Subject: Process chamber for our 200 mm cluster tool

Hello,

We build a multi-chamber CVD mainframe and need a process chamber module for it. The module lays silicon dioxide from TEOS on one 200 mm wafer at a time, by heat or by plasma. We will take 150 a year.

The mainframe brings the robot, slit door, pump, gases, RF generator and controller. Its docking face is fixed: slit 228 x 32 mm with R5 corners. Measured from the slit's centre, there are M8 screws at ±130/+22 and ±110/-48, and 8 mm dowels at ±130/-10. The pump line meets the module's front with an opening of 37.5 x 45.5 mm and four M5 on 68 x 54 mm, their centre 19.5 mm below the opening's. Gas and purge lines end in 1/4 inch face seals, RF in an N plug. You have 230 V behind a 20 A breaker, 24 V, air at 5.5 bar and cooling water at 4 bar.

The wafer runs at 400 to 500 °C, at 0.5 to 20 Torr with plasma (1 kW, 13.56 MHz) and up to 620 Torr without. A fluorine plasma cleans the chamber daily. The gap between wafer and gas outlet must adjust from 6 to 15 mm. The robot's blade needs 10 mm clear under a raised wafer. We want to see the glow from the front.

Closed, the module must fit 480 mm wide, 480 mm deep and 380 mm high, and weigh under 50 kg.

One person opens it for cleaning with no more than 50 N and no tackle, and it must stay open. People will pull on it with 150 N. Heating elements must be changeable without venting the chamber. Opening any cover over live RF or bare mains must cut the supply. If the air fails, the chamber must close itself off from the pump.

Regards,
Process equipment purchasing

---

## What the chamber has to survive

- **Vacuum:** the atmosphere presses 0.101 MPa on every wall, window and moving seal.
- **Heat:** a 500 °C wafer carrier stands close to rubber seals, which need cooled metal round them.
- **RF:** 1 kW must reach the gas outlet and return to the body without passing through bearings or bellows.
- **Hands:** 150 N on the handle, also with the lid against its stop.

## Layout: what goes above, below and beside the wafer

The slit takes the rear and the pump port the front. Heat, lift and gas share the rest.

| Choice | Taken | Alternative, and why it loses |
|---|---|---|
| Heating | Lamps under a quartz window | A heater inside the susceptor can't be changed without venting, and its leads would move in the RF field |
| Lifts | Two, in the rear corners, 148 mm off the axis | A central shaft would pierce the window |
| Opening | Hinged lid with gas springs | A loose lid of some 12 kg needs 120 N; 50 N is allowed |
| Window | 14.8 mm thick | 10 mm would see 13 MPa; 6.8 is usual for quartz |
| Exhaust valves | Cartridges inside the body | Two valves of some 60 mm bolted to the port make the module about 520 mm deep |

## Heating through a window

Fourteen 300 W lamps draw 4,200 / 230 = 18.3 A, inside the 20 A breaker. Each stands in a gilded cone in a water-cooled reflector. I estimate that the susceptor loses 1.6 kW at 500 °C and takes up 2.1 kW.

The window is 212 mm across. Its stress is 1.19 x 0.101 x (104 / 14.8)² = 5.9 MPa. With an estimated 250 W of heat in the glass, the rim sees 6.1. It floats between PTFE rings, so neither of its faces touches metal. The module lowers on six screws while the window holds the vacuum.

## Moving the wafer past a window

The susceptor is a 244 mm aluminium disc on an alumina arm, which keeps heat and RF from the lift. It travels 35 mm, so its gap to the showerhead runs from 40 down to 5 mm. The pumping plate's bore is 250 mm. That leaves 3 mm all round when cold and about 1.6 mm at 500 °C.

Four alumina fingers on a hoop have a lift of their own with 14 mm of travel. They hold the wafer 12 mm above the susceptor's rim.

Each bellows has a mean diameter of 36 mm, so the atmosphere pushes with 0.101 x 1,018 = 103 N. Fully down, the bellows adds an estimated 27 N. The drive gives 160 N, and its Tr8 x 2 screw locks itself.

## Gas in, gas out, and a valve that shuts itself

Gas rises through body and lid, crosses an alumina tube to the live gas box, and spreads through blocker and showerhead. Eight inlets, one every 45°, draw it off round the wafer. The slit interrupts the pumping channel, so two covered ducts serve the rear.

A quarter-turn plug with an 18 mm passage throttles the flow. The shut-off poppet is opened by air and shut by a 132 N spring. With the chamber vented and the pump running, 0.101 x (471 - 201) = 27 N tries to open it.

## Keeping 1 kW on its path

The showerhead hangs in an alumina ring, with 10 mm of it between flange and lid. A matching network sits on the cover. The current returns over a ground strap on the arm and a looped foil strap to the cavity's floor, past the bellows and ball bush.

## A lid for one hand

Lid and fittings weigh about 23 N m on the hinge. The springs give 2 x 65 x 1.3 x 0.10 = 17 N m. At the handle, 0.40 m out, that leaves 15 N. Fully open at 72°, the springs give 12 N m against 5.

A 150 N pull against the stop, 415 mm from the hinge, and the gas springs' surplus of 7 N m load each stop pin, 15 mm from the hinge, with about 2.3 kN. The pins are therefore hardened, 8 mm thick.

## Pieces at 150 a year

This volume pays for programs and fixtures, not for casting dies.

| Pieces | Material | Process, and what it asks |
|---|---|---|
| Body, lid, pumping plate, hinge blocks | 6061-T6 | Milled; pockets with round corners, coolant ways as straight drillings |
| Susceptor, showerhead, gas box, reflector | 6061-T6 | Turned, then milled |
| Arm, fingers, isolator, ceramic ring, feed tube | Alumina | Fired, then ground on the working faces |
| Gas and gauge fittings, throttle plug, poppet | 316L | Milled or turned; parts that meet gas are electropolished or vacuum cleaned |
| Lift and valve bellows | 316L | Edge-welded |
| Heating and viewing windows | Quartz glass | Cut from plate |
| Cover, match box, sheet brackets, guards | 5052-H32 | Laser cut, bent or rolled |
| Lamp pan | 3003-H14 | Spun |
| Coil, bars, RF strap | Copper | Bent or sawn; coil and bars silvered |
| Throttle sleeve, window cushions | PTFE | Turned or routed |

Bought: motors, ball bushes, gas springs, lamps, sockets, capacitors, fans, gauge, switches, connectors, O-rings and screws.

## Order of assembly

1. Plug the body's drillings; fit viewing pane, ports and heating window.
2. Build both lifts and both valves on the bench and push them in from below.
3. Lower in hoop, susceptor with arm, return strap, pumping plate and ceramic ring.
4. Hang the lamp module, board and connectors underneath.
5. Stack isolator, showerhead and gas box in the lid; add feed, cover and match.
6. Hinge the lid, fit the gas springs, test with helium and try every interlock.

## Check against the brief

| Target | Verdict |
|---|---|
| Docking face, pump port, face seals, N plug | Met, to the given sizes |
| 480 x 480 x 380 mm closed | Met: 419 wide, 425 deep, 334 high |
| Under 50 kg | Rated 37 kg, but the pieces add up to about 42 kg; to be weighed |
| Gap 6 to 15 mm | Met: 5 to 40 mm |
| 10 mm under a raised wafer | Met: 12 mm |
| 400 to 500 °C | To be tested; power margin estimated |
| 0.5 to 620 Torr | Window estimated at 6.1 MPa against 6.8, its heat to be measured; leak rate to be tested; 0.5 Torr through the 18 mm plug to be worked out from the buyer's gas flow |
| 1 kW RF | To be tested; the coil may reach 125 °C |
| 230 V behind 20 A | Met with hot lamps: 18.3 A; cold filaments draw far more, so the mainframe's lamp driver must ramp them up |
| Air at 5.5 bar | Met: some 360 N on the valve's piston against 204 N of spring when open |
| Cooling water at 4 bar | Met for the reflector only: the body needs water-glycol at 65 °C and the live gas box a deionised mix, which the mainframe must add; the buyer's answer is open |
| Daily fluorine plasma | To be tested; showerhead, pumping plate and finger hoop are anodised; how fast the quartz window etches must be measured |
| Glow visible | Met: a 5 mm high slot looks into the gap |
| 50 N to open, stays open | Met by calculation: 15 N at the start |
| 150 N pull | Estimated 320 MPa in the handle's feet, against a yield of 725; to be tested |
| Elements changed under vacuum | Met: the window's clamp has twelve screws of its own |
| Covers cut the supply | Switches on lid, cover, match hood, lamp pan and lamp module; to be tried with the mainframe |
| Shuts when air fails | Met: 132 N against 27 N |
| 150 a year | Processes chosen for it; capacity to be confirmed |

Weak spots that stay open:

- The wafer's edge may run 20 K cooler than its middle. The buyer must name the film's tolerance, and the lamp cones be aimed to suit.
- Flow round the edge may ripple by 13% at a gap of 5 mm and by 27% at 10 mm, and more at 15 mm; the pumping plate's inlets must be reworked for that.
- The aluminium susceptor is soft at 500 °C. A limit relay trips at 530 °C, some 50 K below melting. Its creep must be worked out before release.
- Return strap and throttle sleeve are wear parts, with lives still to be found by cycling.
- The hinge blocks reach 21 mm behind the docking face, above the body, and the open lid some 100 mm. The mainframe must leave that space free, which the buyer has yet to confirm.

design.py (build123d, millimetres) builds the pieces and their assembly, and ends with product, the parts list, where each made piece names the folder of its shop programs. Its other words: bodies: what moves as one, the first standing still; joins: how the copies of a body hold; joints: a tree, each at 0 in the pose drawn; after: joints that move first; holds_by: the pair that keeps a setting, or hand, or load; stops: copies that meet at the end of a range; loops: pins that close a linkage; couples: gears, screws, belts and cables; followers: pushed along until they touch; springs: their two ends; order: each copy with the way it comes from, and how far; show: about six seconds of the product at work; stands: false if it is held, hung or bolted down; mounted: what a wall, door or bench holds; comes_out: pulls right out; bends: pressed aside as the other moves; part_of: the larger machine; yearly: how many are made in a year; spec: the ratings, loads, sizes and flows of such a product; drives: what moves each axis; tools: tool points with their payload; unit: two parts of one bought reducer or screw; harnesses: wires and cables with their ends, holds and runs, cut to length. Part 1 of 7:

FILE: design.py
"""Single-wafer CVD process chamber for 200 mm wafers, lamp heated, with a hinged lid and gas box."""
from math import atan2, cos, degrees, dist, radians, sin, sqrt, tan

from build123d import *


# The chamber's axis is x = y = 0. Heights count from the body's underside, on the lid from the lid's underside.
BODY_Z = 76  # the lamp module's height

# Threads and fits
COARSE = {3: 0.5, 4: 0.7, 5: 0.8, 6: 1, 7: 1, 8: 1.25}  # metric pitches
G18, G18_PITCH = 9.73, 0.907  # G1/8
FACE_SEAL_D, FACE_SEAL_PITCH, FACE_SEAL_NOSE, FACE_SEAL_L = 14.29, 1.411, 4.8, 15.7  # face seal 1/4 male, 9/16-18
PRESS = 0.02  # holes for dowel pins are reamed so much under size
CLEAR, CLINCH = {3: 3.4, 4: 4.5, 5: 5.5, 6: 6.6}, {3: 4.2, 4: 5.4}  # holes for screws, ISO 273 medium, and for clinch nuts
COUNTERBORE, SINK = {3: 6, 4: 8, 6: 11}, {3: 6.8, 4: 9}  # for heads ISO 4762 and ISO 10642
HEX_HEAD = {5: (8, 3.5)}  # ISO 4017: across, high
WASHER, TOOTHED = {5: (5.3, 10, 1)}, {3: (3.2, 6, 0.4), 4: (4.3, 8, 0.5)}  # ISO 7089 and DIN 6798: inside, outside, thick
INSERT, INSERT_MOUTH, INSERT_L = {5: 6.04, 6: 7.3, 8: 9.62}, {5: 7, 6: 8.2, 8: 10.6}, 1.5  # wire thread inserts DIN 8140; length in diameters
E_CLIP, E_CLIP_T, E_CLIP_GROOVE = {2.3: (6, 1.9), 4: (9, 3.3), 5: (11, 4.1)}, 0.7, 0.75  # DIN 6799, by the groove's diameter: outside and gap
D_SUB_PITCH, D_SUB_HOLE = {9: 25, 25: 47}, {9: (18.6, 10, 2), 25: (40.6, 11.4, 2)}  # D-sub plugs, by their pins: between the jack posts, and the cut-out

# Body
BODY_W, BODY_H, FRONT, BEVEL, BODY_EDGE = 380, 112, -200, 25, 0.8
REAR, REAR_BEVEL = 178, 42
VIEW_Z, VIEW_EDGE = 101, 0.6
VIEW_SLOT, VIEW_RECESS = (81, 6.4, 10.5), (87, 14, 2)  # wide, high, deep
VIEW_BORE, VIEW_GLASS_T = (78.5, 5), 3
VIEW_WELL, VIEW_WELL_Z, VIEW_SCREW_AT = (116, 16, 4), 90, (48, -12.3)  # the pane's well behind the slot: long, wide, corner
VIEW_LAND, VIEW_CORD, VIEW_SPACER_T, VIEW_CUSHION_T, VIEW_NEST = 2.5, 2, 1.5, 0.5, (5.1, 5.1)  # the nest: beyond the bore, deep
VIEW_FRAME_L, VIEW_FRAME_T, VIEW_FRAME_TOP, WEDGE_ANGLE, WEDGE_HALF, WEDGE_STEP = 107.6, 8, 10.5, 8, 9, (44, 3.5)
PORT_Z, PORT_W, PORT_H, PORT_R, PORT_DEEP, PORT_BEVEL, PORT_FLOOR_R = 59.5, 37.5, 45.5, 7, 40, 2.5, 4
PORT_HOLES, PORT_HOLE_L = [(x, z) for x in (-34, 34) for z in (13, 67)], 12  # M5
FLOOR, CAVITY_R, SKIRT_R = 14, 134, 139
CHANNEL_END, CHANNEL_Z, SHELF_Z, SHELF_CORNER = 72, 30, 69, (10, -78)  # the shelf covers the valves
SLIT_W, SLIT_H, SLIT_Z, SLIT_THROAT, SLIT_SEAL_OUT = 228, 32, 70, 65, 7  # slit 200 low, 222 clear of its round corners
DOCK_SCREWS = [(-130, 92), (130, 92), (-110, 22), (110, 22)]  # M8 to the mainframe
DOCK_PINS, DOCK_D, DOCK_DEEP = [(-130, 60), (130, 60)], 8, 16
HOIST_Y, HOIST_Z, HOIST_D, HOIST_DEEP = (-135, 105), 90, 8, 19  # M8 for swivel hoist rings, two in each side
GASKET_X, GASKET_Y, GASKET_L, GASKET_W, GASKET_H, GASKET_T = 180, -20, 250, 3.5, 3.4, 0.1  # spirals of spring strip lead the RF back to the lid
BODY_RELIEFS = [((-54, 62, 151, 170, 9), 34), ((-108, 36, -166, -140, 9), 16),
                ((-170, -140, -38, 38, 9), 22), ((140, 182, -72, -20, 9), 22)]  # pockets from below: left, right, front, rear, corner; deep
SIDE_RELIEFS, SIDE_RELIEF_X = [(-1, (-120, 90, 52, 100, 10)), (1, (-60, 90, 52, 100, 10))], 168  # pockets in the side walls: front, rear, low, high, corner; their floor
CORD, GROOVE_W, GROOVE_H = 3.53, 4.6, 2.7  # large O-rings, squeezed by 24 %
LID_SEAL_OUT = 7  # from the pumping plate's outline
GAS_AT, GAS_BORE, GAS_AXIS_Z, GAS_BLOCK, GAS_FLANGE_T, GAS_SCREW_X = (-71, -178), 4.6, -13, 13, 9, 10
GAS_FLANGE_W, GAS_BLOCK_H, GAS_ELBOW_BORE = 28, 20.5, 4
PORT_SEAL, PORT_SEAT_D, PORT_SEAT_H = (6, 2), 9.9, 1.5  # O-ring of the small gas ports; the seat grips its rim
RISER_SEAL, RISER_SEAT_D = 5.94, 12.9  # where the gas crosses into the lid, the O-ring stands as proud as the lid's own
PURGE_AT, PURGE_L, PURGE_HEX, PURGE_FLATS, PURGE_NECK_D, PURGE_COLLAR, PURGE_COLLAR_D = (-124, -115), 75, 22, 15.9, 11, 5, 18
PURGE_THREAD_D, PURGE_THREAD_L, PURGE_SEAT_D = 10, 10, 15  # M10 x 1
PURGE_JET_D, PURGE_JET_L, PURGE_SLOPE = 4, 42, 17  # the jet passes under the pumping channel
WATER_X, WATER_Y = 27, -179
WATER_D, WATER_Z, WATER_SIDE_X, WATER_ENTRY_Y = 6, 24.5, 166, -140
WATER_REAR, WATER_APEX_Y = (163, 130, 45), 154  # the rear drillings cross the side ones here, and meet in a V behind the cavity
WATER_RISER_D, WATER_PLUG_D, WATER_PLUG_L, WATER_PLUG_DEEP, WATER_RUN_OUT = 8, 8, 8, 18.5, 5  # the plugs lie under 4.5 of wall or more
PLUNGER_AT, PLUNGER_D, LOCATOR_AT, LOCATOR_D, LOCATOR_HOLE = (-169.5, -179), 5, (-159, -174), 3, 3.7
PLUNGER_SEAT_Z, PLUNGER_BUSH_Z, LEAD_GROOVE_END, LEAD_GROOVE_H = 97, 50, (-121, -174), 12
PLUNGER_COLLAR, PLUNGER_BORE, BUSH_ROOM, BUSH_THREAD_D, BUSH_THREAD_L, BUSH_L = 4, 10, 19, 12, 10, 13
PLUNGER_TAIL_D, BUSH_BORE, BUSH_HEAD, SWITCH_D = 6.6, 7, (13, 18), 8  # the switch is M8 x 1
SWITCH_L, SWITCH_GAP, SWITCH_NUT, TARGET_D, TARGET_T = 24, 0.7, (13, 4), 16, 1  # the cover switch is set to half its range
LID_SWITCH_Z, LID_SWITCH_GAP = 44, 1.15  # set to drop out on a 0.35 feeler under the lid
LIMIT_SWITCH, LIMIT_SWITCH_H, LIMIT_FLANGE_T, LIMIT_PITCH = (25, 7, 11), 14, 3, 19  # the plunger switches under hood and pan, and their height when pressed
PLUNGER_SPRING = (1, 9, 47)  # wire, outside, free length

# Process kit
PLATE_Z, PLATE_T, PLATE_HALF, PLATE_CUT, PLATE_CORNER = 90, 21.7, 160, 176, 25
PLATE_BORE, PLATE_STEP_1, PLATE_STEP_2, PLATE_STEP_R = 250, 8, 17, 152
PLATE_HOLE_D, PLATE_HOLES = 6, [(22.5, 22.5), (67.5, 67.5), (112.5, 108)]  # inlet and outlet, degrees each way from the front
PLATE_DUCT, DUCT_R, DUCT_W, DUCT_Z, DUCT_MOUTH, DUCT_DRAIN = (157.5, 117), 146, 9, 5, 6, 8  # the same for the two rear inlets, which ducts lead to the channel
PLATE_RELIEF = (13, 2.5)  # for the arm's screws at the top of their travel: across, deep
PLATE_SCREWS, PLATE_SCREW_Z, PLATE_NOTCH_Z, PLATE_SIGHT_Z = [(-147, 84), (147, 84)], 12, 14, 4
PLATE_NOTCHES, PLATE_NOTCH_R, PLATE_NOTCH = 8, 145, (26, 22, 3.5)  # long, wide, corner
SUSCEPTOR_D, SUSCEPTOR_Z, SUSCEPTOR_T, SUSCEPTOR_TRAVEL = 244, 57, 7, 35
WAFER_D, WAFER_T, POCKET_D, POCKET_H = 200, 0.725, 201, 0.7  # wafer 200, wafer pocket 201
ARM_Z, ARM_T, ARM_W, ARM_PAD_D, HUB_D, HUB_SCREW_R, HUB_WASHER = 41, 8, 22, 46, 34, 10, (4.3, 10, 0.8)
HUB_SPRING, HUB_SPRING_H = (4.2, 10, 0.4), 0.5  # disc spring: inside, outside, thick; its height as set, 0.7 when free
ARM_SPRING, ARM_SPRING_H = (4.2, 10, 0.6), 0.7  # the same at the arm's root, 0.85 when free
ARM_BUSH, ARM_BUSH_FLANGE, ARM_BUSH_HOLE = (4.3, 6, 3), (11, 1.5), 6.2  # these keep the RF from the arm's screws: inside, outside, long; across, thick
HUB_INSERT_D, HUB_INSERT_PITCH, HUB_INSERT_L, HUB_INSERT_HOLE = 6, 0.75, 7, 9  # solid inserts spread the M4 screws' pull in the hot aluminium
HUB_SPIGOT, HUB_PIN_R, HUB_PIN_DEEP, HUB_SLOT = (8, 3.3), 12.5, 4.5, (4, 3.05, 4)  # across, long; the pins' slots let the hub grow: long, wide, deep
DOWEL_D, DOWEL_HOLE, CAP_PIN_R, CAP_PIN_DEEP = 3, 3.05, 17, 5
DOWEL_SLOT_L = 3.8  # the arm's second dowel stands in a slot, which lets the hot steel cap outgrow the ceramic
GROUND_T, GROUND_BOW = 0.3, (85, 105, 6)  # the bow: from, to, high
RETURN_ANGLE, RETURN_T, RETURN_W, RETURN_LOOP_X = -8, 0.25, 18, -97  # the return strap leaves the arm's pad on a tangent; x from the lift's shaft
RETURN_SCREWS, RETURN_TAB_R, RETURN_CLAMP_T, RETURN_BAY = [(-44, 1), (-35, 1)], 5, 3, (-121, 8)  # the bay: its end, corner
PROBE_D, PROBE_STEM_D, PROBE_Z, PROBE_TIP, PROBE_END = 1.5, 3, 44.2, 60, -60  # the thermocouple
PROBE_CAP, PROBE_HOLE, PROBE_MOUTH = (5, 6), 5.1, 6  # its insulating tip: across, long; the well for that
PROBE_SPRING, PROBE_SPRING_Z = (0.6, 4.8, 11), 45.5  # wire, outside, free length; its seat in the arm
PROBE_GROOVE, PROBE_ROOT_HOLE, PROBE_SEAT = (3, 6), 4.5, (6.1, 3.2)  # wide and deep: in the arm's top, and for its O-ring in the cap
PROBE_CLIP, PROBE_CLIP_T = 2.3, 0.6  # DIN 6799
HOOP_Z, HOOP_T, HOOP_IN, HOOP_OUT, HOOP_TAB_T, HOOP_WEB_T = 19, 6, 108, 120, 5, 1
HOOP_SCREWS, HOOP_BRACKET_W, HOOP_RISER_X = [(114, -7), (114, 7)], 44, -14
FINGER_ANGLES, FINGER_R, FINGER_SCREW_R, FINGER_H, FINGER_TRAVEL = (30, 150, 210, 330), 85, 114, 38, 14
FINGER_W, FINGER_D, FINGER_ROOT = 8, 4, (6, 10)  # the root: across, high
FINGER_HOLE, FINGER_MOUTH, FINGER_HOLE_R = 8, 10, 84.5  # the holes in the susceptor move out by 1 when it is hot
FINGER_SEAT, FINGER_FOOT_T, FINGER_WASHER = 5, 4, (3.2, 6, 0.5)  # a soft washer spares the ceramic

# Lifts: origin on the shaft, x away from the chamber's axis
LIFT_R, LIFT_ANGLES, LIFT_BORE, BAY_W = 148, (45, 135), 47, 50  # susceptor, fingers
LIFT_PLATE_X, LIFT_PLATE_W, LIFT_PLATE_T = (-28, 75), 63, 8
LIFT_SCREWS = [(x, y) for x in (-20, 22) for y in (-22, 22)]
LEVEL_SCREWS = [(x, s * y) for x, y in ((-24, 13), (30, 27)) for s in (-1, 1)]  # each pushes where a lift screw pulls
SPIGOT_H, GUIDE_Z, GUIDE_L, GUIDE_D, BASE_SCREW_R = 8, -26, 55, 23, 16.5
CAP_T, CAP_STUD_D, CAP_STUD_L, CAP_SCREW_R, BELLOWS_IN, BELLOWS_OUT, WELD_LIP = 10, 7, 9, 15, 26, 46, 0.8
SHAFT_D, SHAFT_BORE, SHAFT_KEY, BALL_BUSH_D = 10, 4.5, 5, 19
RADIAL_GROOVE, LIFT_SEAL_Z, LEAD_IN = (3.2, 2), 3.4, (0.7, 1.5)  # wide and deep for cord 2.5; its middle; wide and long
LEAD_X, LEAD, LEAD_L, ROD_Y, ROD_D, NUT_PCD = 52, 2, 72, 22, 8, 16  # Tr8 x 2
NUT_HOLE, LEAD_HOLE, ROD_THREAD_L, ROD_HOLE_L = 10.4, 12, 7.5, 9
CARRIAGE_Z, CARRIAGE_T, STOP_PLATE_T, STOP_SCREW_X, PINCH_X = -71, 10, 4, 33, -10
CARRIAGE_NOSE, CARRIAGE_ARM_W, CROSSHEAD_L, CROSSHEAD_W = -16, 20, 24, 60
ROD_FLATS = (7, 53, 60)  # for a spanner, above the carriage's travel: across, from, to
HOME_AT, HOME_L, HOME_SCREW_X, FLAG_Z, PINCH_SLIT = (14, -22), 25, 9.5, 5, 1.5
LIFT_CLIP_X, LIFT_CLIP_Y, LIFT_CLIP_SIDES = -8, 24, [(0, 1), (0, -1), (1, 1)]  # lift and side, for the thermocouple and both home sensors
GUARD_T, GUARD_X, GUARD_END_Z, GUARD_SCREW_X, GUARD_SCREW_L = 1, (-22, 66), -12, (14, 38), 7.5
GUARD_NOTCH_W, GUARD_NOTCH_Z = 11, -18  # the leads leave here
MOTOR_S, MOTOR_PITCH, MOTOR_PILOT, LIFT_MOTOR_L, THROTTLE_MOTOR_L, GEARHEAD_L = 42.3, 31, 22, 34, 45, 24  # NEMA 17

# Exhaust valves, placed along a gallery from the front port
GALLERY_START, GALLERY_ANGLE, GALLERY_Z, GALLERY_D = (PORT_W / 2, -174), 28, 50, 22
THROTTLE_S, SHUTOFF_S, GALLERY_PLUG_S = 72, 140, 180
GALLERY_PLUG_D, GALLERY_PLUG_SEAT, GALLERY_L = 24, 30, 190  # M24 x 1.5
THROTTLE_D, THROTTLE_SEAT, THROTTLE_FLANGE_T, THROTTLE_SCREW_X = 32, 19, 12, 27.5
THROTTLE_BEARING_Z, THROTTLE_SET_Z, THROTTLE_SEAL_Z, THROTTLE_STEM_SEAL_Z = 17, 13.5, 24, 29.5
THROTTLE_FLANGE, THROTTLE_SCREW_Z, PLUG_FOOT_Z, PLUG_SOCKET = (66, 43, 5), 15, 10, (6, 17)  # the socket takes the motor's shaft: across, deep
PLUG_HALF, PLUG_STEM_D, PLUG_STOP_FLAT, PLUG_STOP_R = 14.5, 10, (7, 3), 12  # a flat and a pin end the quarter turn both ways
PLUG_D, PLUG_PASSAGE, SLEEVE_FLOOR_T, THROTTLE_JACK_Y = 28, 18, 2, 12
ROTARY_GROOVE = (2.4, 1.75)  # wide and deep for cord 2, which is squeezed by only 12 % where the stem turns
VALVE_D, VALVE_SEAT, VALVE_DRAIN, VALVE_TRAVEL = 34, 63, 20, 6
VALVE_FLANGE, VALVE_FLANGE_T, VALVE_SPIGOT_H, VALVE_SCREW_PITCH, VALVE_VENT_Z = 44, 10, 28, 34, -2.5
VALVE_SEAL_Z, VALVE_STEM_SEAL_Z, STEM_GROOVE, STEM_BUSH = 19.5, -6, (2.6, 1.65), (8, 10, 12)  # wide and deep for cord 2
POPPET_GROOVE, CYLINDER_GROOVE, SPRING_SEAT = (10.65, 13.85, 1.9), (16.25, 18.25, 1.15), (7.8, 10.8, 2)  # radii and depth
POPPET_T, PISTON_D, PISTON_Z, PISTON_T, CYLINDER_FLOOR, CYLINDER_FLANGE_T = 8, 30, -18, 7, -43, 5
VALVE_BELLOWS, VALVE_SPRING = (10, 22), (2.5, 21, 38)  # inside, outside; wire, outside, free: 132 N hold it shut against the atmosphere
POPPET_D, SPRING_ROOM, AIR_BORE, AIR_DRILLING, AIR_RISER_Y, SPANNER_HOLES = 30, 22, 2, (2.5, 14), 10, (2, 3, 5.3)  # across, deep, radius
MAGNET, CYLINDER_D, VALVE_SWITCH_Z = (14, 20, 2), 36, -24  # the magnet: inside, outside, thick
GAUGE_AT, GAUGE_BORE, GAUGE_ELBOW_BORE, GAUGE_Z, GAUGE_REACH, GAUGE_SCREW_Y = (-72, 154), 6, 5.5, -36, 32, 15
GAUGE_D, GAUGE_NECK, GAUGE_L, GAUGE_GLAND = 45, 30, 100, (0, -11)  # the manometer stays clear of the mainframe's face
GAUGE_BLOCK, GAUGE_FOOT_T, GAUGE_WELD_X, KF16_TUBE, KF16_GAP = 21, 6, 15, (16, 20), 1.95  # the gap: from each flange to the ring's middle
VACUUM_SWITCH_AT, VACUUM_SWITCH, VACUUM_SWITCH_HEX = (78, 163), (22, 29), (19, 8)  # it has the purge stem's thread and seat: across, long

# Window and lamp module
WINDOW_D, WINDOW_T, WINDOW_BORE, WINDOW_SEAT, APERTURE, WINDOW_SEAL = 212, 14.8, 212.6, 8, 190, 197
WINDOW_PAD_T, WINDOW_PAD_BORE, WINDOW_FLOAT, WINDOW_GROOVE_H = 0.5, 205.6, 0.2, 2.1  # the glass floats between two PTFE rings, and never meets metal
WINDOW_EDGE, LAMP_R, CLAMP_T, LAMP_SCREW_R = 0.3, 118, 15, 112
REFLECTOR_Z, LAMP_CIRCLE_R, LAMPS, LAMP_WATTS = -60, 78, 14, 300
CUP_FLOOR, CUP_MOUTH, CROWN_R, CROWN_GAP = 6, 33, 95.5, 0.5  # each lamp stands in a cone; the reflector's crown cools the window across this gap
HOLLOW_R, PAN_T, PAN_LAP, PAN_CORNER = (66, 58), 2, 8, 5  # the hollow under the crown, at its mouth and at its ceiling
MODULE_SWITCH_R, MODULE_NOTCH = 113.5, (109.5, 29, 3)  # the switch stands in a notch of the clamp: from the axis, wide, corner
JACKET_IN, JACKET_OUT, JACKET_FLOOR, JACKET_SEAT, JACKET_PORT_Z, JACKET_PORT_ANGLE = 97.5, 107, 11, 8, -34, 9
JACKET_RING_T, JACKET_SPOT_D, CUSHION_T, SOCKET_RING_T, BUS_W, BUS_T = 3, 15, 1, 2, 6, 1
PINCH_HOLE, SOCKET_SEAT, SOCKET_BODY = (14, CUP_FLOOR), (19.4, 2), (16, 8)  # for a lamp's foot, for a socket's flange, and the socket under that: across, deep
LAMP_L, LAMP_PIN_L, GUIDE_PIN, GUIDE_PIN_HOLE = 57, 7, (4, 20), 4.2
REFLECTOR_ANGLES, REFLECTOR_SCREW_SEAT, KEY_HOLE = range(30, 360, 60), 3, 4.5
SOCKET_SCREW_R, TERMINAL_R, PAN_SCREW_Z, REFLECTOR_ROOF = 96, 5, -56, 5
PAN_ANGLES, LAMP_PIN_PITCH, THERMOSTAT_PITCH, WINDOW_SCREW_Z = (100, 220, 340), 6.35, 24, -9  # lamps G6.35
CHASE_ANGLES, CHASE_H, PAN_SWITCH_R = (167, 193), 28, 108  # chases for the lamps' leads and for the pan switch's
THERMOSTAT_X, THERMOSTAT_Z = -117, -33.5  # on a flat of the water-cooled wall
BOND_ANGLE, BOND_Z, BOND_SPOT, BOND_DEEP = 228, -28, (10, 0.5), 7  # the reflector's earth screw; its spot face: across, deep

# Lid and what it carries
LID_W, LID_T, LID_FRONT, LID_BEVEL, LID_AJAR = 385, 21, -204, 24.5, 1.1
HINGE_Y, HINGE_X, HINGE_W, NOTCH_Y, HINGE_SCREW_Y = 182, 150, 18, 120, (132, 152)
LID_SWING, STOP_REACH, STOP_PIN_D, LID_HEEL_R, RELIEF_Z = 72, 15, 8, 10, 11
RELIEF_CORNERS, RELIEF_R = [(92, -184), (165, -184), (165, -90), (130, -90), (92, -122)], 10
HINGE_PIN_D, HINGE_PILOT, HINGE_THREAD_L, HINGE_HEAD_H, STUD_THREAD_L = 10, 12, 13, 5, 10  # M8 and M6
HINGE_FLOAT = 0.25  # each way in the bushes, so that the lid settles flat on the body
HANDLE_X, HANDLE_Y, HANDLE_D, HANDLE_FOOT, HANDLE_KNEE, HANDLE_LEAN, HANDLE_R = 82.5, -199.5, 9.5, 4, 92, 21, 16
HANDLE_NOTCH_W, HANDLE_FRONT, HANDLE_BACK, HANDLE_FLATS, HANDLE_SCREW_Z = 11, -3, 4, (18, 21.5), 13
COVER_W, COVER_FRONT, COVER_H, COVER_R, SHEET, COVER_TOP_T = 351, -194.5, 85, 16, 1.5, 2
COVER_REAR = 157
BRIM_INSET, BRIM_CORNER = 1.5, 3  # the cover's flange, from the lid's edge
BRIM_INSIDE, BRIM_REAR, BRIM_GUSSET, BRIM_GAP = 6, (132, 171), (121, 88), 0.5  # the gussets close the lid's notches
COVER_SCREWS = [(s * 184, y) for s in (-1, 1) for y in (-125, -10, 105)] + [(x, 164.5) for x in (-123, 0, 123)]
LID_SCREWS, LID_SCREW_TOP, LID_SCREW_HEAD, RETAINER_D = [(s * 182.5, -160) for s in (-1, 1)], 42, (10, 7), 12
LID_SCREW_D, LID_SCREW_TIP, LID_SCREW_THREAD_L, LID_SCREW_TRAVEL, LID_SCREW_HOLE_L, LID_SCREW_KEY = 6, 0.5, 10, 9.5, 14, (5, 3.5)
RETAINER_Z, RETAINER_TOP, RETAINER_FLOOR, RETAINER_SEAT, RETAINER_BORES = 12.5, 37, 14.5, 10, (6.2, 8.3, 10.2)  # for shank, spring and head
LID_SCREW_SPRING = (0.6, 8, 26)  # wire, outside, free length
HINGE_SEAT_Z, BRACKET_T, BRACKET_L, BRACKET_FOOT, BRACKET_POST, BRACKET_SCREW_Y = 14, 12, 44, 10, 16, 16
MATCH_W, MATCH_H, MATCH_FRONT = 132, 40, -142
MATCH_REAR, MATCH_AXIS_Z, BAR_Y, POST_H, STRAP_Y, STRAP_T = 78, 26.5, (-84, 55), 20, -72, 1
SERIES_X, SHUNT_X, POST_X = (-22, 0, 22), (8, 30), 45  # the capacitors under the front and the rear bar, and the post under the end of each
MATCH_SCREWS = [(x, y) for x in (-55, 55) for y in (-126, 60)]
HOOD_SCREW_Y, HOOD_SCREW_Z, STRAP_HOLES = (-110, 46), 11, [(-5, -9), (5, -9)]
COIL_R, COIL_PITCH, COIL_TURNS, COIL_WIRE, COIL_X, COIL_Z = 12, 6, 18, 4, -26, 19.5
COIL_STRAIGHT, COIL_BEND, COIL_LEG = 6, 8, 13  # from the last turn to the bar
SLUG_D, SLUG_L, SLUG_THREAD_L, SLUG_TIP_Y, SLUG_SLOT, SLUG_NUT = 12, 128, 100, 0, (1.5, 2), (15, 4)
SLUG_BUSH, SLUG_FLANGE, SLUG_SCREW_R = (16, 12), (30, 5), 11.5  # the slug's threaded bush and its flange: across, long
LOAD_AT, LOAD_SIZE, LOAD_SHAFT_Z, LOAD_SCREW_X, LOAD_HOLE = (24, 26), (50, 35, 33), 22, 12, 8  # the variable capacitor
BAR_X, OUTPUT_BAR_X, BAR_S = (-14, 50), (-28, 50), 10
MATCH_LIP_H, STRAP_W, STRAP_FOOT, STRAP_HEAD = 17, 20, 15, (56, 20, 5)  # the head: wide, long, neck
COVER_HATCH, STRAP_HATCH, JACK_HOLE = (-47, 49, -102, 61, 6), (-37, 37, -100, -65, 4), 16  # left, right, front, rear, corner
BAR_HOLE = 3.2  # for the jack's pin
FAN_Y, FAN_Z, FAN_S, FAN_T, FAN_PITCH = (-83, -38, 7), 20, 30, 10, 24
SCREEN_X, SCREEN_T, SCREEN_FRONT, SCREEN_FOOT = -49.5, 1, -103, 12  # the wall between the network and the fans' bay
SCREEN_SCREWS = [(-42.5, y) for y in (-60, -15, 50)]
GRILLE_R, GRILLE_SLOT, GRILLE_SPOKE = (8.5, 12.5), 3, 1.5  # two rings of slots before each fan
FAN_SOCKET_AT, HOOD_SWITCH_AT = (-56.5, 20.5), (-56, 37)  # x and z on the rear wall; x and y on the floor
VENT, VENT_PITCH, VENTS = (22, 2), 4.5, 26  # narrow enough to keep the RF in and a probe out
ISOLATOR_SEAT, ISOLATOR_TOP, ISOLATOR_R, ISOLATOR_NECK_R = 13, 23, 134, 114.5
SHOWER_Z, SHOWER_R, FLANGE_R, SHOWER_TOP, SHOWER_SCREW_R = -8, 108, 128, 30, 122
SHOWER_FACE_T, SHOWER_HOLE, SHOWER_PITCH, BLOCKER_T, BLOCKER_HOLE, INLET_CONE = 5, 0.7, 3.5, 2, 1.2, 14
SHOWER_FIELD_R, SHOWER_WALL, GAS_BOX_WALL = 99, 5, 7
GAS_BOX_Z, GAS_BOX_TOP, BLOCKER_H, BLOCKER_SCREW_R, CLAMP_SCREW_R = 9, 39, 6, 95.5, 143
STACK_ANGLES, STACK_CLAMP_T, SHOWER_SCREW_Z, FEED_SCREW_Z = range(30, 360, 60), 8, 4, 33.5  # the screws' seats
STACK_CLAMP_W, STACK_CLAMP_X = 18, (-21, -7, 9)  # nose, throat and heel from its screw
BLOCKER_R, BLOCKER_RIM_R, BLOCKER_RINGS, BLOCKER_PITCH = 101, 90, 6, 14
STACK_SEALS = (246, 225, 213)  # bores of the O-rings under isolator, showerhead and gas box
COOL_IN, COOL_OUT, COOL_FLOOR, COOL_PORT_ANGLES, COOL_CAP_Z, COOL_CAP_T = 44, 60, 3.5, (74, 106), 18, 8
FEED_D, FEED_H, FEED_AXIS_Z, FEED_TUBE_D, FEED_BORE, FEED_MOUTH, FEED_SCREW_Y, FEED_SPOT_D = 28, 36, 27, 10, 4, 14, 9.5, 10
CONTACT_T, CONTACT_W, CONTACT_X, CONTACT_SCREW_X, CONTACT_SET = 0.6, 10, (-12, 16, 22), -8, 0.4  # the leaves on the feed tube: tail, step and tip; how far they are bent
SERVICE_X, SERVICE_H, UNION_X, UNION_Z, SWITCH_X, COVER_SOCKET_AT = 80, 69, (-22, 0), 44, 22, (15, 16)
SERVICE_W, SERVICE_FOOT, SERVICE_SHELF, SWITCH_Y, SERVICE_GATE = 74, 18, 20, -12, (66, 56)  # the gate in the cover: wide, high
STRUT_X, STRUT_FOOT, STRUT_HEAD, STRUT_OPEN, STRUT_TUBE = 202, (-95, 12), (68, 44), 365, 196  # y and z of the eyes

# Electrics under the left side
BOARD_AT, BOARD_SIZE, BOARD_T, BOARD_CORNER, BOARD_HOLES, BOARD_DROP = (-147, 0), (48, 100), 1.6, 2, (40, 92), 10
PANEL_X, PANEL_L, PANEL_H, PANEL_SCREW_Y, PLUG_Z, SIGNAL_Y, POWER_Y = -188, 124, 52, 55, -35, 24, -34
PANEL_FLANGE, PANEL_LIP_L, BOARD_COVER_SCREW_Y, BOARD_COVER_X, BOARD_COVER_Z = 16, 96, 20, -107, -23
TRIM_L, TRIM_DEEP, TRIM_WALL = 70, 4, 1
INLET_D, SHROUD_D, SHROUD_MOUTH, SHROUD_L, SHROUD_THREAD_L = 20, 25, 15, 14, 8  # M20 x 1
LAMP_PLUG_AT = (-146, -4, -45)
CLIPS_AT, CONDUIT_D, CLIP_T, CLIP_REACH = [(-170, -80), (158, -10)], 13, 1.2, 14
EARTHS_AT, LUG_T = [(-120, -70), (-95, -100)], 0.8  # for the wires from the power inlet and to the lamp module
WIRE_CLIPS_AT, WIRE_CLIP_D = [(-176, 80), (164, 80), (130, 14)], 4  # finger lift, susceptor motor, air hose

# Air inlet under the right side
AIR_AT, AIR_W, AIR_FOOT, AIR_H, AIR_Z, AIR_SCREWS = (179, 56), 28, 18, 27, -18, [(-11, -8), (-11, 8)]
AIR_UNION, WATER_UNION = (10, 13, 4, 11), (12, 15, 6, 14)  # thread, across the flats, tube, length to each side

ADD, CUT = Mode.ADD, Mode.SUBTRACT
CENTRE = [(0, 0)]


def polar(r, angle):
    return (r * cos(radians(angle)), r * sin(radians(angle)))


def circle_of(r, count, start=0):
    return [polar(r, start + 360 * k / count) for k in range(count)]


def square_of(dx, dy=None):
    return [(i * dx / 2, j * (dy or dx) / 2) for i in (-1, 1) for j in (-1, 1)]


def field_of(r, pitch):
    """A round field of spots on a triangular pitch."""
    steps = range(-2 * round(r / pitch), 2 * round(r / pitch) + 1)
    spots = [(pitch * (i + j % 2 / 2), pitch * sqrt(0.75) * j) for j in steps for i in steps]
    return [spot for spot in spots if dist(spot, (0, 0)) < r]


def on_gallery(s):
    dx, dy = polar(s, GALLERY_ANGLE)
    return (GALLERY_START[0] + dx, GALLERY_START[1] + dy)


def point(place, x=0, y=0, z=0):
    return tuple((place * Pos(x, y, z)).position)


def outline(corners):
    """A polygon; a third number rounds that corner."""
    with BuildSketch() as shape:
        with BuildLine():
            Polyline(*[c[:2] for c in corners], close=True)
        make_face()
        for x, y, r in (c for c in corners if len(c) == 3):
            fillet(shape.vertices().sort_by_distance((x, y, 0))[0], r)
    return shape.sketch


def mirrored(corners):
    """A polygon from the corners of its right half, front to rear."""
    return outline(corners + [(-x, *rest) for x, *rest in corners[::-1]])


def rectangle(x0, x1, y0, y1, r=0):
    return outline([(x, y, r) if r else (x, y) for x, y in ((x0, y0), (x1, y0), (x1, y1), (x0, y1))])


def centred(long, wide, r=0):
    return rectangle(-long / 2, long / 2, -wide / 2, wide / 2, r)


def slab(sketch, z0, z1, mode=ADD, plane=Plane.XY):
    """Extrudes a sketch between two heights over a plane."""
    extrude(plane.offset(z0) * sketch, z1 - z0, dir=plane.z_dir, mode=mode)


def turned(profile, mode=ADD):
    """Revolves a profile of (radius, height) about z."""
    revolve(Plane.XZ * outline(profile), Axis.Z, mode=mode)


def rod(d, z0, z1, at=CENTRE, mode=ADD):
    with Locations(*[(x, y, (z0 + z1) / 2) for x, y, *_ in at]):
        Cylinder(d / 2, z1 - z0, mode=mode)


def bore(d, z0, z1, at=CENTRE):
    rod(d, z0, z1, at, CUT)


def drill(d, depth, mouths, way, mode=CUT):
    """Holes, or with ADD pegs, from each mouth along a direction."""
    with Locations(*[Plane(mouth, z_dir=way).location for mouth in mouths]):
        Cylinder(d / 2, depth, align=(Align.CENTER, Align.CENTER, Align.MIN), mode=mode)


def countersink(d, mouths, way):
    with Locations(*[Plane(mouth, z_dir=way).location for mouth in mouths]):
        Cone(d / 2, 1, d / 2 - 1, align=(Align.CENTER, Align.CENTER, Align.MIN), mode=CUT)


def lead_in(d, z, at=CENTRE):
    """Widens the lower mouth of a bore that an O-ring enters."""
    wide, long = LEAD_IN
    with Locations(*[(x, y, z + long / 2) for x, y, *_ in at]):
        Cone(d / 2 + wide, d / 2, long, mode=CUT)


def threaded_end(d, shoulder, tip, pitch=None):
    """The profile of a male thread, from the relief at its shoulder to the chamfer at its tip."""
    pitch = pitch or COARSE[d]
    root, step = d / 2 - 0.75 * pitch, pitch if tip > shoulder else -pitch
    return [(root, shoulder), (root, shoulder + 1.5 * step), (d / 2, shoulder + 2.25 * step), (d / 2, tip - 0.75 * step), (root, tip)]


def flanks(middle, groove):
    return (middle - groove[0] / 2, middle + groove[0] / 2)


def radial_groove(bore_d, middle, groove=RADIAL_GROOVE):
    ring(bore_d / 2 - groove[1], bore_d / 2, *flanks(middle, groove), CUT)


def ring(r0, r1, z0, z1, mode=ADD):
    turned([(r0, z0), (r1, z0), (r1, z1), (r0, z1)], mode)


def hexagon(across, z0, z1, mode=ADD):
    slab(outline(circle_of(across / sqrt(3), 6, 30)), z0, z1, mode)


def round_groove(seal_bore):
    with BuildSketch() as groove:
        Circle((seal_bore + CORD + GROOVE_W) / 2)
        Circle((seal_bore + CORD - GROOVE_W) / 2, mode=CUT)
    return groove.sketch


def seal_groove(seal_bore, z0, deep=GROOVE_H):
    slab(round_groove(seal_bore), z0, z0 + deep, CUT)


def folded(path, thickness, radius):
    """The section of a sheet that is bent square along this centre line."""
    steps = [(Vector(b) - Vector(a)).normalized() for a, b in zip(path, path[1:])]
    sides = []
    for side in (1, -1):
        edge = []
        for k, corner in enumerate(path):
            near = steps[max(k - 1, 0):k + 1]
            spot = Vector(corner) + sum((Vector(-s.Y, s.X) for s in near), Vector()) * side * thickness / 2
            bend = [radius + thickness * (near[0].cross(near[1]).Z * side < 0)] if len(near) == 2 else []
            edge.append((spot.X, spot.Y, *bend))
        sides.append(edge)
    return outline(sides[1] + sides[0][::-1])


def plate_outline(grow=0):
    """The pumping plate's square, with its two rear corners cut off."""
    half, r = PLATE_HALF + grow, PLATE_CORNER + grow
    cut = (PLATE_CUT + grow) * sqrt(2) - half
    return outline([(-half, -half, r), (half, -half, r), (half, cut, r), (cut, half, r), (-cut, half, r), (-half, cut, r)])


def slit_outline(grow=0, corner=5):
    return rectangle(-SLIT_W / 2 - grow, SLIT_W / 2 + grow, -SLIT_H / 2 - grow, SLIT_H / 2 + grow, corner + grow)


def cord_groove(around, out):
    return around(out + GROOVE_W / 2) - around(out - GROOVE_W / 2)


def cover_outline(inset=0):
    return rectangle(inset - COVER_W / 2, COVER_W / 2 - inset, COVER_FRONT + inset, COVER_REAR - inset, COVER_R - inset)


def water_drillings():
    """Mouth, way, diameter and depth of the six drillings that make the body's coolant loop; each runs on past the next."""
    rear_x, rear_y, rear_z = WATER_REAR
    bevel, apex = BODY_W / 2 + REAR - REAR_BEVEL, Vector(0, WATER_APEX_Y, rear_z)
    corner_y = WATER_Y + (WATER_ENTRY_Y - WATER_Y) * (WATER_SIDE_X - WATER_X) / (BODY_W / 2 - WATER_X)
    lines = []
    for s in (-1, 1):
        corner, crossing = Vector(s * WATER_SIDE_X, corner_y, WATER_Z), Vector(s * rear_x, rear_y, rear_z)
        lines.append((Vector(s * BODY_W / 2, WATER_ENTRY_Y, WATER_Z), Vector(s * WATER_X, WATER_Y, WATER_Z), 7))
        lines.append((corner + (crossing - corner) * (bevel - WATER_SIDE_X - corner_y) / (rear_x + rear_y - WATER_SIDE_X - corner_y), corner, 7))
        lines.append((apex + (crossing - apex) * BODY_W / 2 / rear_x, apex, 0.5))
    return [(mouth, (end - mouth).normalized(), WATER_D + (0.5 if end.Z != mouth.Z else 0), (end - mouth).length + past) for mouth, end, past in lines]


def jack_posts(pins):
    return circle_of(D_SUB_PITCH[pins] / 2, 2, 90)


def d_sub_cut_out(pins):
    """For a plug that lies along y behind a panel."""
    with BuildSketch() as holes:
        RectangleRounded(*D_SUB_HOLE[pins], rotation=90)
        with Locations(*jack_posts(pins)):
            Circle(1.6)
    return holes.sketch


LIFT_PLACES = [Rot(0, 0, angle) * Pos(LIFT_R, 0, 0) for angle in LIFT_ANGLES]
RETURN_PLACE = Pos(*polar(LIFT_R, LIFT_ANGLES[0])) * Rot(0, 0, RETURN_ANGLE)
THROTTLE_PLACE = Pos(*on_gallery(THROTTLE_S)) * Rot(0, 0, GALLERY_ANGLE)
VALVE_PLACE = Pos(*on_gallery(SHUTOFF_S))
BOND_PLACE = Rot(0, 0, BOND_ANGLE) * Pos(LAMP_R - BOND_SPOT[1], 0, BOND_Z)
FEED_ANGLE, FEED_SPAN = degrees(atan2(GAS_AT[1], GAS_AT[0])), dist(GAS_AT, (0, 0))
FEED_TUBE_L = round(FEED_SPAN) - 9
FEED_SEAL_Z, FEED_GROOVE, FEED_RISER = FEED_TUBE_L / 2 - 3.5, (2, 1.2), FEED_AXIS_Z + 2.5
FEED_PLACES = [Rot(0, 0, FEED_ANGLE), Pos(*GAS_AT) * Rot(0, 0, FEED_ANGLE + 180)]
HINGE_MID_X = HINGE_X + 1.2 + HINGE_W / 2
STOP_PIN_AT = point(Rot(-LID_SWING, 0, 0), 0, -STOP_REACH, (LID_T + STOP_PIN_D) / 2)[1:]  # y and z from the hinge
HINGE_SCREWS = [(s * HINGE_MID_X, y) for s in (-1, 1) for y in HINGE_SCREW_Y]
LID_SCREW_NECK, LID_SCREW_GROOVE = LID_SCREW_TOP - LID_SCREW_HEAD[1], (RETAINER_Z - E_CLIP_T, RETAINER_Z - E_CLIP_T + E_CLIP_GROOVE)
GASKETS_AT = [(s * GASKET_X, GASKET_Y) for s in (-1, 1)]
INSERTS = {  # thread, depth of the hole, its way, mouths
    "Port insert": (5, PORT_HOLE_L, Vector(0, 1, 0), [(x, FRONT, z) for x, z in PORT_HOLES]),
    "Lid insert": (LID_SCREW_D, LID_SCREW_HOLE_L, Vector(0, 0, -1), [(x, y, BODY_H) for x, y in LID_SCREWS]),
    "Dock insert": (DOCK_D, DOCK_DEEP, Vector(0, -1, 0), [(x, REAR, z) for x, z in DOCK_SCREWS]),
}
BRACKET_SCREWS = [(s * (BODY_W - BRACKET_T) / 2, STRUT_HEAD[0] + y) for s in (-1, 1) for y in (-BRACKET_SCREW_Y, BRACKET_SCREW_Y)]
SERVICE_PLACE = Pos(SERVICE_X, COVER_REAR - SHEET - 0.5, LID_T)
SERVICE_SCREWS, TARGET_Z = [(-26, -11), (0, -11)], COVER_H - COVER_TOP_T - TARGET_T
BOARD_POSTS = [(BOARD_AT[0] + x, BOARD_AT[1] + y) for x, y in square_of(*BOARD_HOLES)]
PANEL_SCREWS = [(PANEL_X + 10, s * PANEL_SCREW_Y) for s in (-1, 1)]
BOARD_COVER_SCREWS = [(PANEL_X + 10, s * BOARD_COVER_SCREW_Y) for s in (-1, 1)]
TRIMS_AT = [((PANEL_X + SHEET + BOARD_COVER_X) / 2, s * (PANEL_L - GUARD_T) / 2) for s in (-1, 1)]
CLIP_SCREWS = [(x + CLIP_REACH, y) for x, y in CLIPS_AT + WIRE_CLIPS_AT]
GAS_SCREWS = [(GAS_AT[0] + s * GAS_SCREW_X, GAS_AT[1]) for s in (-1, 1)]
GAUGE_SCREWS = [(GAUGE_AT[0], GAUGE_AT[1] + s * GAUGE_SCREW_Y) for s in (-1, 1)]
PLUNGER_TRAVEL = (HINGE_Y - PLUNGER_AT[1] - 1) * tan(radians(LID_AJAR))
COIL_LEG_ANGLE = degrees(atan2(COIL_STRAIGHT + COIL_BEND, COIL_R))
COIL_SWEEP = 360 * COIL_TURNS - 2 * COIL_LEG_ANGLE  # brings both legs into one line
COIL_L, COIL_REACH = COIL_PITCH * COIL_SWEEP / 360, sqrt(COIL_R ** 2 + (COIL_STRAIGHT + COIL_BEND) ** 2 - (MATCH_AXIS_Z - COIL_Z) ** 2)
COIL_ROLL = COIL_LEG_ANGLE - degrees(atan2(MATCH_AXIS_Z - COIL_Z, COIL_REACH))
LIMIT_SCREWS, LOAD_SCREWS = circle_of(LIMIT_PITCH / 2, 2, 90), circle_of(LOAD_SCREW_X, 2)
LOAD_POST = (POST_X - LOAD_AT[0], BAR_Y[1] - LOAD_AT[1])
SERIES_AT, SHUNTS_AT, POSTS_AT = [(x, BAR_Y[0]) for x in SERIES_X], [(x, BAR_Y[1]) for x in SHUNT_X], [(POST_X, y) for y in BAR_Y]
SLUG_SCREWS = circle_of(SLUG_SCREW_R, 2, 90)
SWITCH_POST_H = MATCH_H - 2 * SHEET - LIMIT_SWITCH_H
VIEW_WALL_Y = FRONT + VIEW_SLOT[2] + VIEW_WELL[1]
VIEW_SCREWS = [(s * VIEW_SCREW_AT[0], VIEW_SCREW_AT[1]) for s in (-1, 1)]
WINDOW_TOP = WINDOW_SEAT - WINDOW_PAD_T - WINDOW_FLOAT
CROWN_H = WINDOW_TOP - WINDOW_T - CROWN_GAP - REFLECTOR_Z
HUB_PINS, CAP_PINS, GUIDE_PINS = circle_of(HUB_PIN_R, 2, 90), circle_of(CAP_PIN_R, 2, 90), circle_of(LAMP_SCREW_R, 2, 60)
SLEEVE_Z = GALLERY_Z - PLUG_HALF - 0.5 - SLEEVE_FLOOR_T
STUD_SEAT = STRUT_X - BODY_W / 2 - 3.1
CLIP_GROOVE = (STUD_SEAT + 6.2, STUD_SEAT + 6.2 + E_CLIP_GROOVE)
HUB_SCREWS, CAP_SCREWS, BASE_SCREWS = circle_of(HUB_SCREW_R, 3, 60), circle_of(CAP_SCREW_R, 3), circle_of(BASE_SCREW_R, 3, 60)
FINGER_SCREWS = [polar(FINGER_SCREW_R, angle) for angle in FINGER_ANGLES]
NUT_SCREWS, HOME_SCREWS = circle_of(NUT_PCD / 2, 4, 45), [(HOME_AT[0] + s * HOME_SCREW_X, HOME_AT[1]) for s in (-1, 1)]
WINDOW_SCREWS, REFLECTOR_SCREWS = circle_of(LAMP_SCREW_R, 12, 15), [polar(LAMP_SCREW_R, angle) for angle in REFLECTOR_ANGLES]
LAMPS_AT, SOCKET_SCREWS = circle_of(LAMP_CIRCLE_R, LAMPS), circle_of(SOCKET_SCREW_R, LAMPS // 2, 180 / LAMPS)
LAMP_PINS, THERMOSTAT_SCREWS = circle_of(LAMP_PIN_PITCH / 2, 2, 90), circle_of(THERMOSTAT_PITCH / 2, 2)
TERMINALS = circle_of(TERMINAL_R, 2)
PAN_SCREWS = [polar(LAMP_R, angle) for angle in PAN_ANGLES]
SHOWER_SCREWS, BLOCKER_SCREWS = circle_of(SHOWER_SCREW_R, 12, 15), circle_of(BLOCKER_SCREW_R, 6)
STACK_SCREWS = [polar(CLAMP_SCREW_R, angle) for angle in STACK_ANGLES]
COOL_PORTS = [polar((COOL_IN + COOL_OUT) / 2, angle) for angle in COOL_PORT_ANGLES]
STRAP_SCREWS = [(x, STRAP_Y + y) for x, y in STRAP_HOLES]
GAS_TIP_Y = -GAS_BLOCK / 2 - FACE_SEAL_L
PURGE_WAY = Vector(-PURGE_AT[0], -PURGE_AT[1], dist(PURGE_AT, (0, 0)) * tan(radians(PURGE_SLOPE))).normalized()
SHAFT_L, ROD_L = ARM_Z - CAP_T - CARRIAGE_Z, -LIFT_PLATE_T - CARRIAGE_Z
ARM_TOP, GUARD_FLOOR = ARM_Z + ARM_T + GROUND_T, CARRIAGE_Z - STOP_PLATE_T
RETURN_R = (ARM_TOP - FLOOR - RETURN_T) / 2
POPPET_SHOULDER, BUS_Z = PISTON_Z + PISTON_T - VALVE_SEAT, REFLECTOR_Z - SOCKET_BODY[1] - BUS_T
FRONT_FACE = Plane((0, FRONT, 0), x_dir=(1, 0, 0), z_dir=(0, -1, 0))
SLIT_FACE = Plane((0, REAR, SLIT_Z), x_dir=(1, 0, 0), z_dir=(0, -1, 0))


# Body and its ports

def body_outline():
    w = BODY_W / 2
    return mirrored([(w - BEVEL, FRONT), (w, FRONT + BEVEL), (w, REAR - REAR_BEVEL), (w - REAR_BEVEL, REAR)])


def channel_outline():
    """The U-shaped pumping channel outside the skirt."""
    with BuildSketch() as channel:
        add(plate_outline(-4))
        Circle(SKIRT_R, mode=CUT)
        add(rectangle(-BODY_W, BODY_W, CHANNEL_END, REAR), mode=CUT)
        fillet(channel.vertices().group_by(Axis.Y)[-1], 8)
    return channel.sketch


def sump_outline():
    """The channel's deep part, which leaves a shelf over the valves."""
    with BuildSketch() as sump:
        add(channel_outline())
        add(rectangle(SHELF_CORNER[0], BODY_W, FRONT, SHELF_CORNER[1]), mode=CUT)
        fillet([v for v in sump.vertices() if min(abs(v.X - SHELF_CORNER[0]), abs(v.Y - SHELF_CORNER[1])) < 0.01], 8)
    return sump.sketch


def bay_outline():
    with BuildSketch() as bay:
        SlotCenterPoint((-BAY_W / 2, 0), (0, 0), BAY_W)
    return bay.sketch


def return_bay_outline():
    """Room for the return strap's loop, beside the susceptor lift's bay."""
    (far, corner), half = RETURN_BAY, BAY_W / 2
    with BuildSketch() as bay:
        Circle(half)
        add(outline([(far, -half, corner), (0, -half), (0, half), (far, half, corner)]))
    return RETURN_PLACE * bay.sketch


def motor_pocket(side):
    """Room for a lift's motor, and on one side for its plug."""
    with BuildSketch() as pocket:
        with Locations((LEAD_X, 0)):
            RectangleRounded(45, 45, 6)
        with Locations((LEAD_X, 28 * side)):
            RectangleRounded(16, 28, 5)
    return pocket.sketch


def throttle_flange(grow=0):
    long, wide, r = THROTTLE_FLANGE
    return centred(long + 2 * grow, wide + 2 * grow, r + grow)


def lead_groove():
    with BuildSketch() as groove:
        SlotCenterPoint(tuple((a + b) / 2 for a, b in zip(PLUNGER_AT, LEAD_GROOVE_END)), LEAD_GROOVE_END, 8)
    return groove.sketch


def view_slots():
    """The three steps of the viewing slot, each with its depth."""
    steps = []
    for wide, high, deep in (VIEW_RECESS, VIEW_SLOT, (*VIEW_BORE, -FRONT - PLATE_HALF)):
        with BuildSketch() as slot:
            with Locations((0, VIEW_Z)):
                SlotOverall(wide, high)
        steps.append((slot.sketch, deep))
    return steps

def view_outline(grow=0):
    with BuildSketch() as slot:
        SlotOverall(VIEW_BORE[0] + 2 * grow, VIEW_BORE[1] + 2 * grow)
    return slot.sketch


def view_well():
    return Pos(0, VIEW_WALL_Y - VIEW_WELL[1] / 2) * centred(*VIEW_WELL)


def port_outline():
    return rectangle(-PORT_W / 2, PORT_W / 2, PORT_Z - PORT_H / 2, PORT_Z + PORT_H / 2, PORT_R)


def gasket_grooves():
    with BuildSketch() as grooves:
        with Locations(*GASKETS_AT):
            SlotCenterToCenter(GASKET_L, GROOVE_W, rotation=90)
    return grooves.sketch
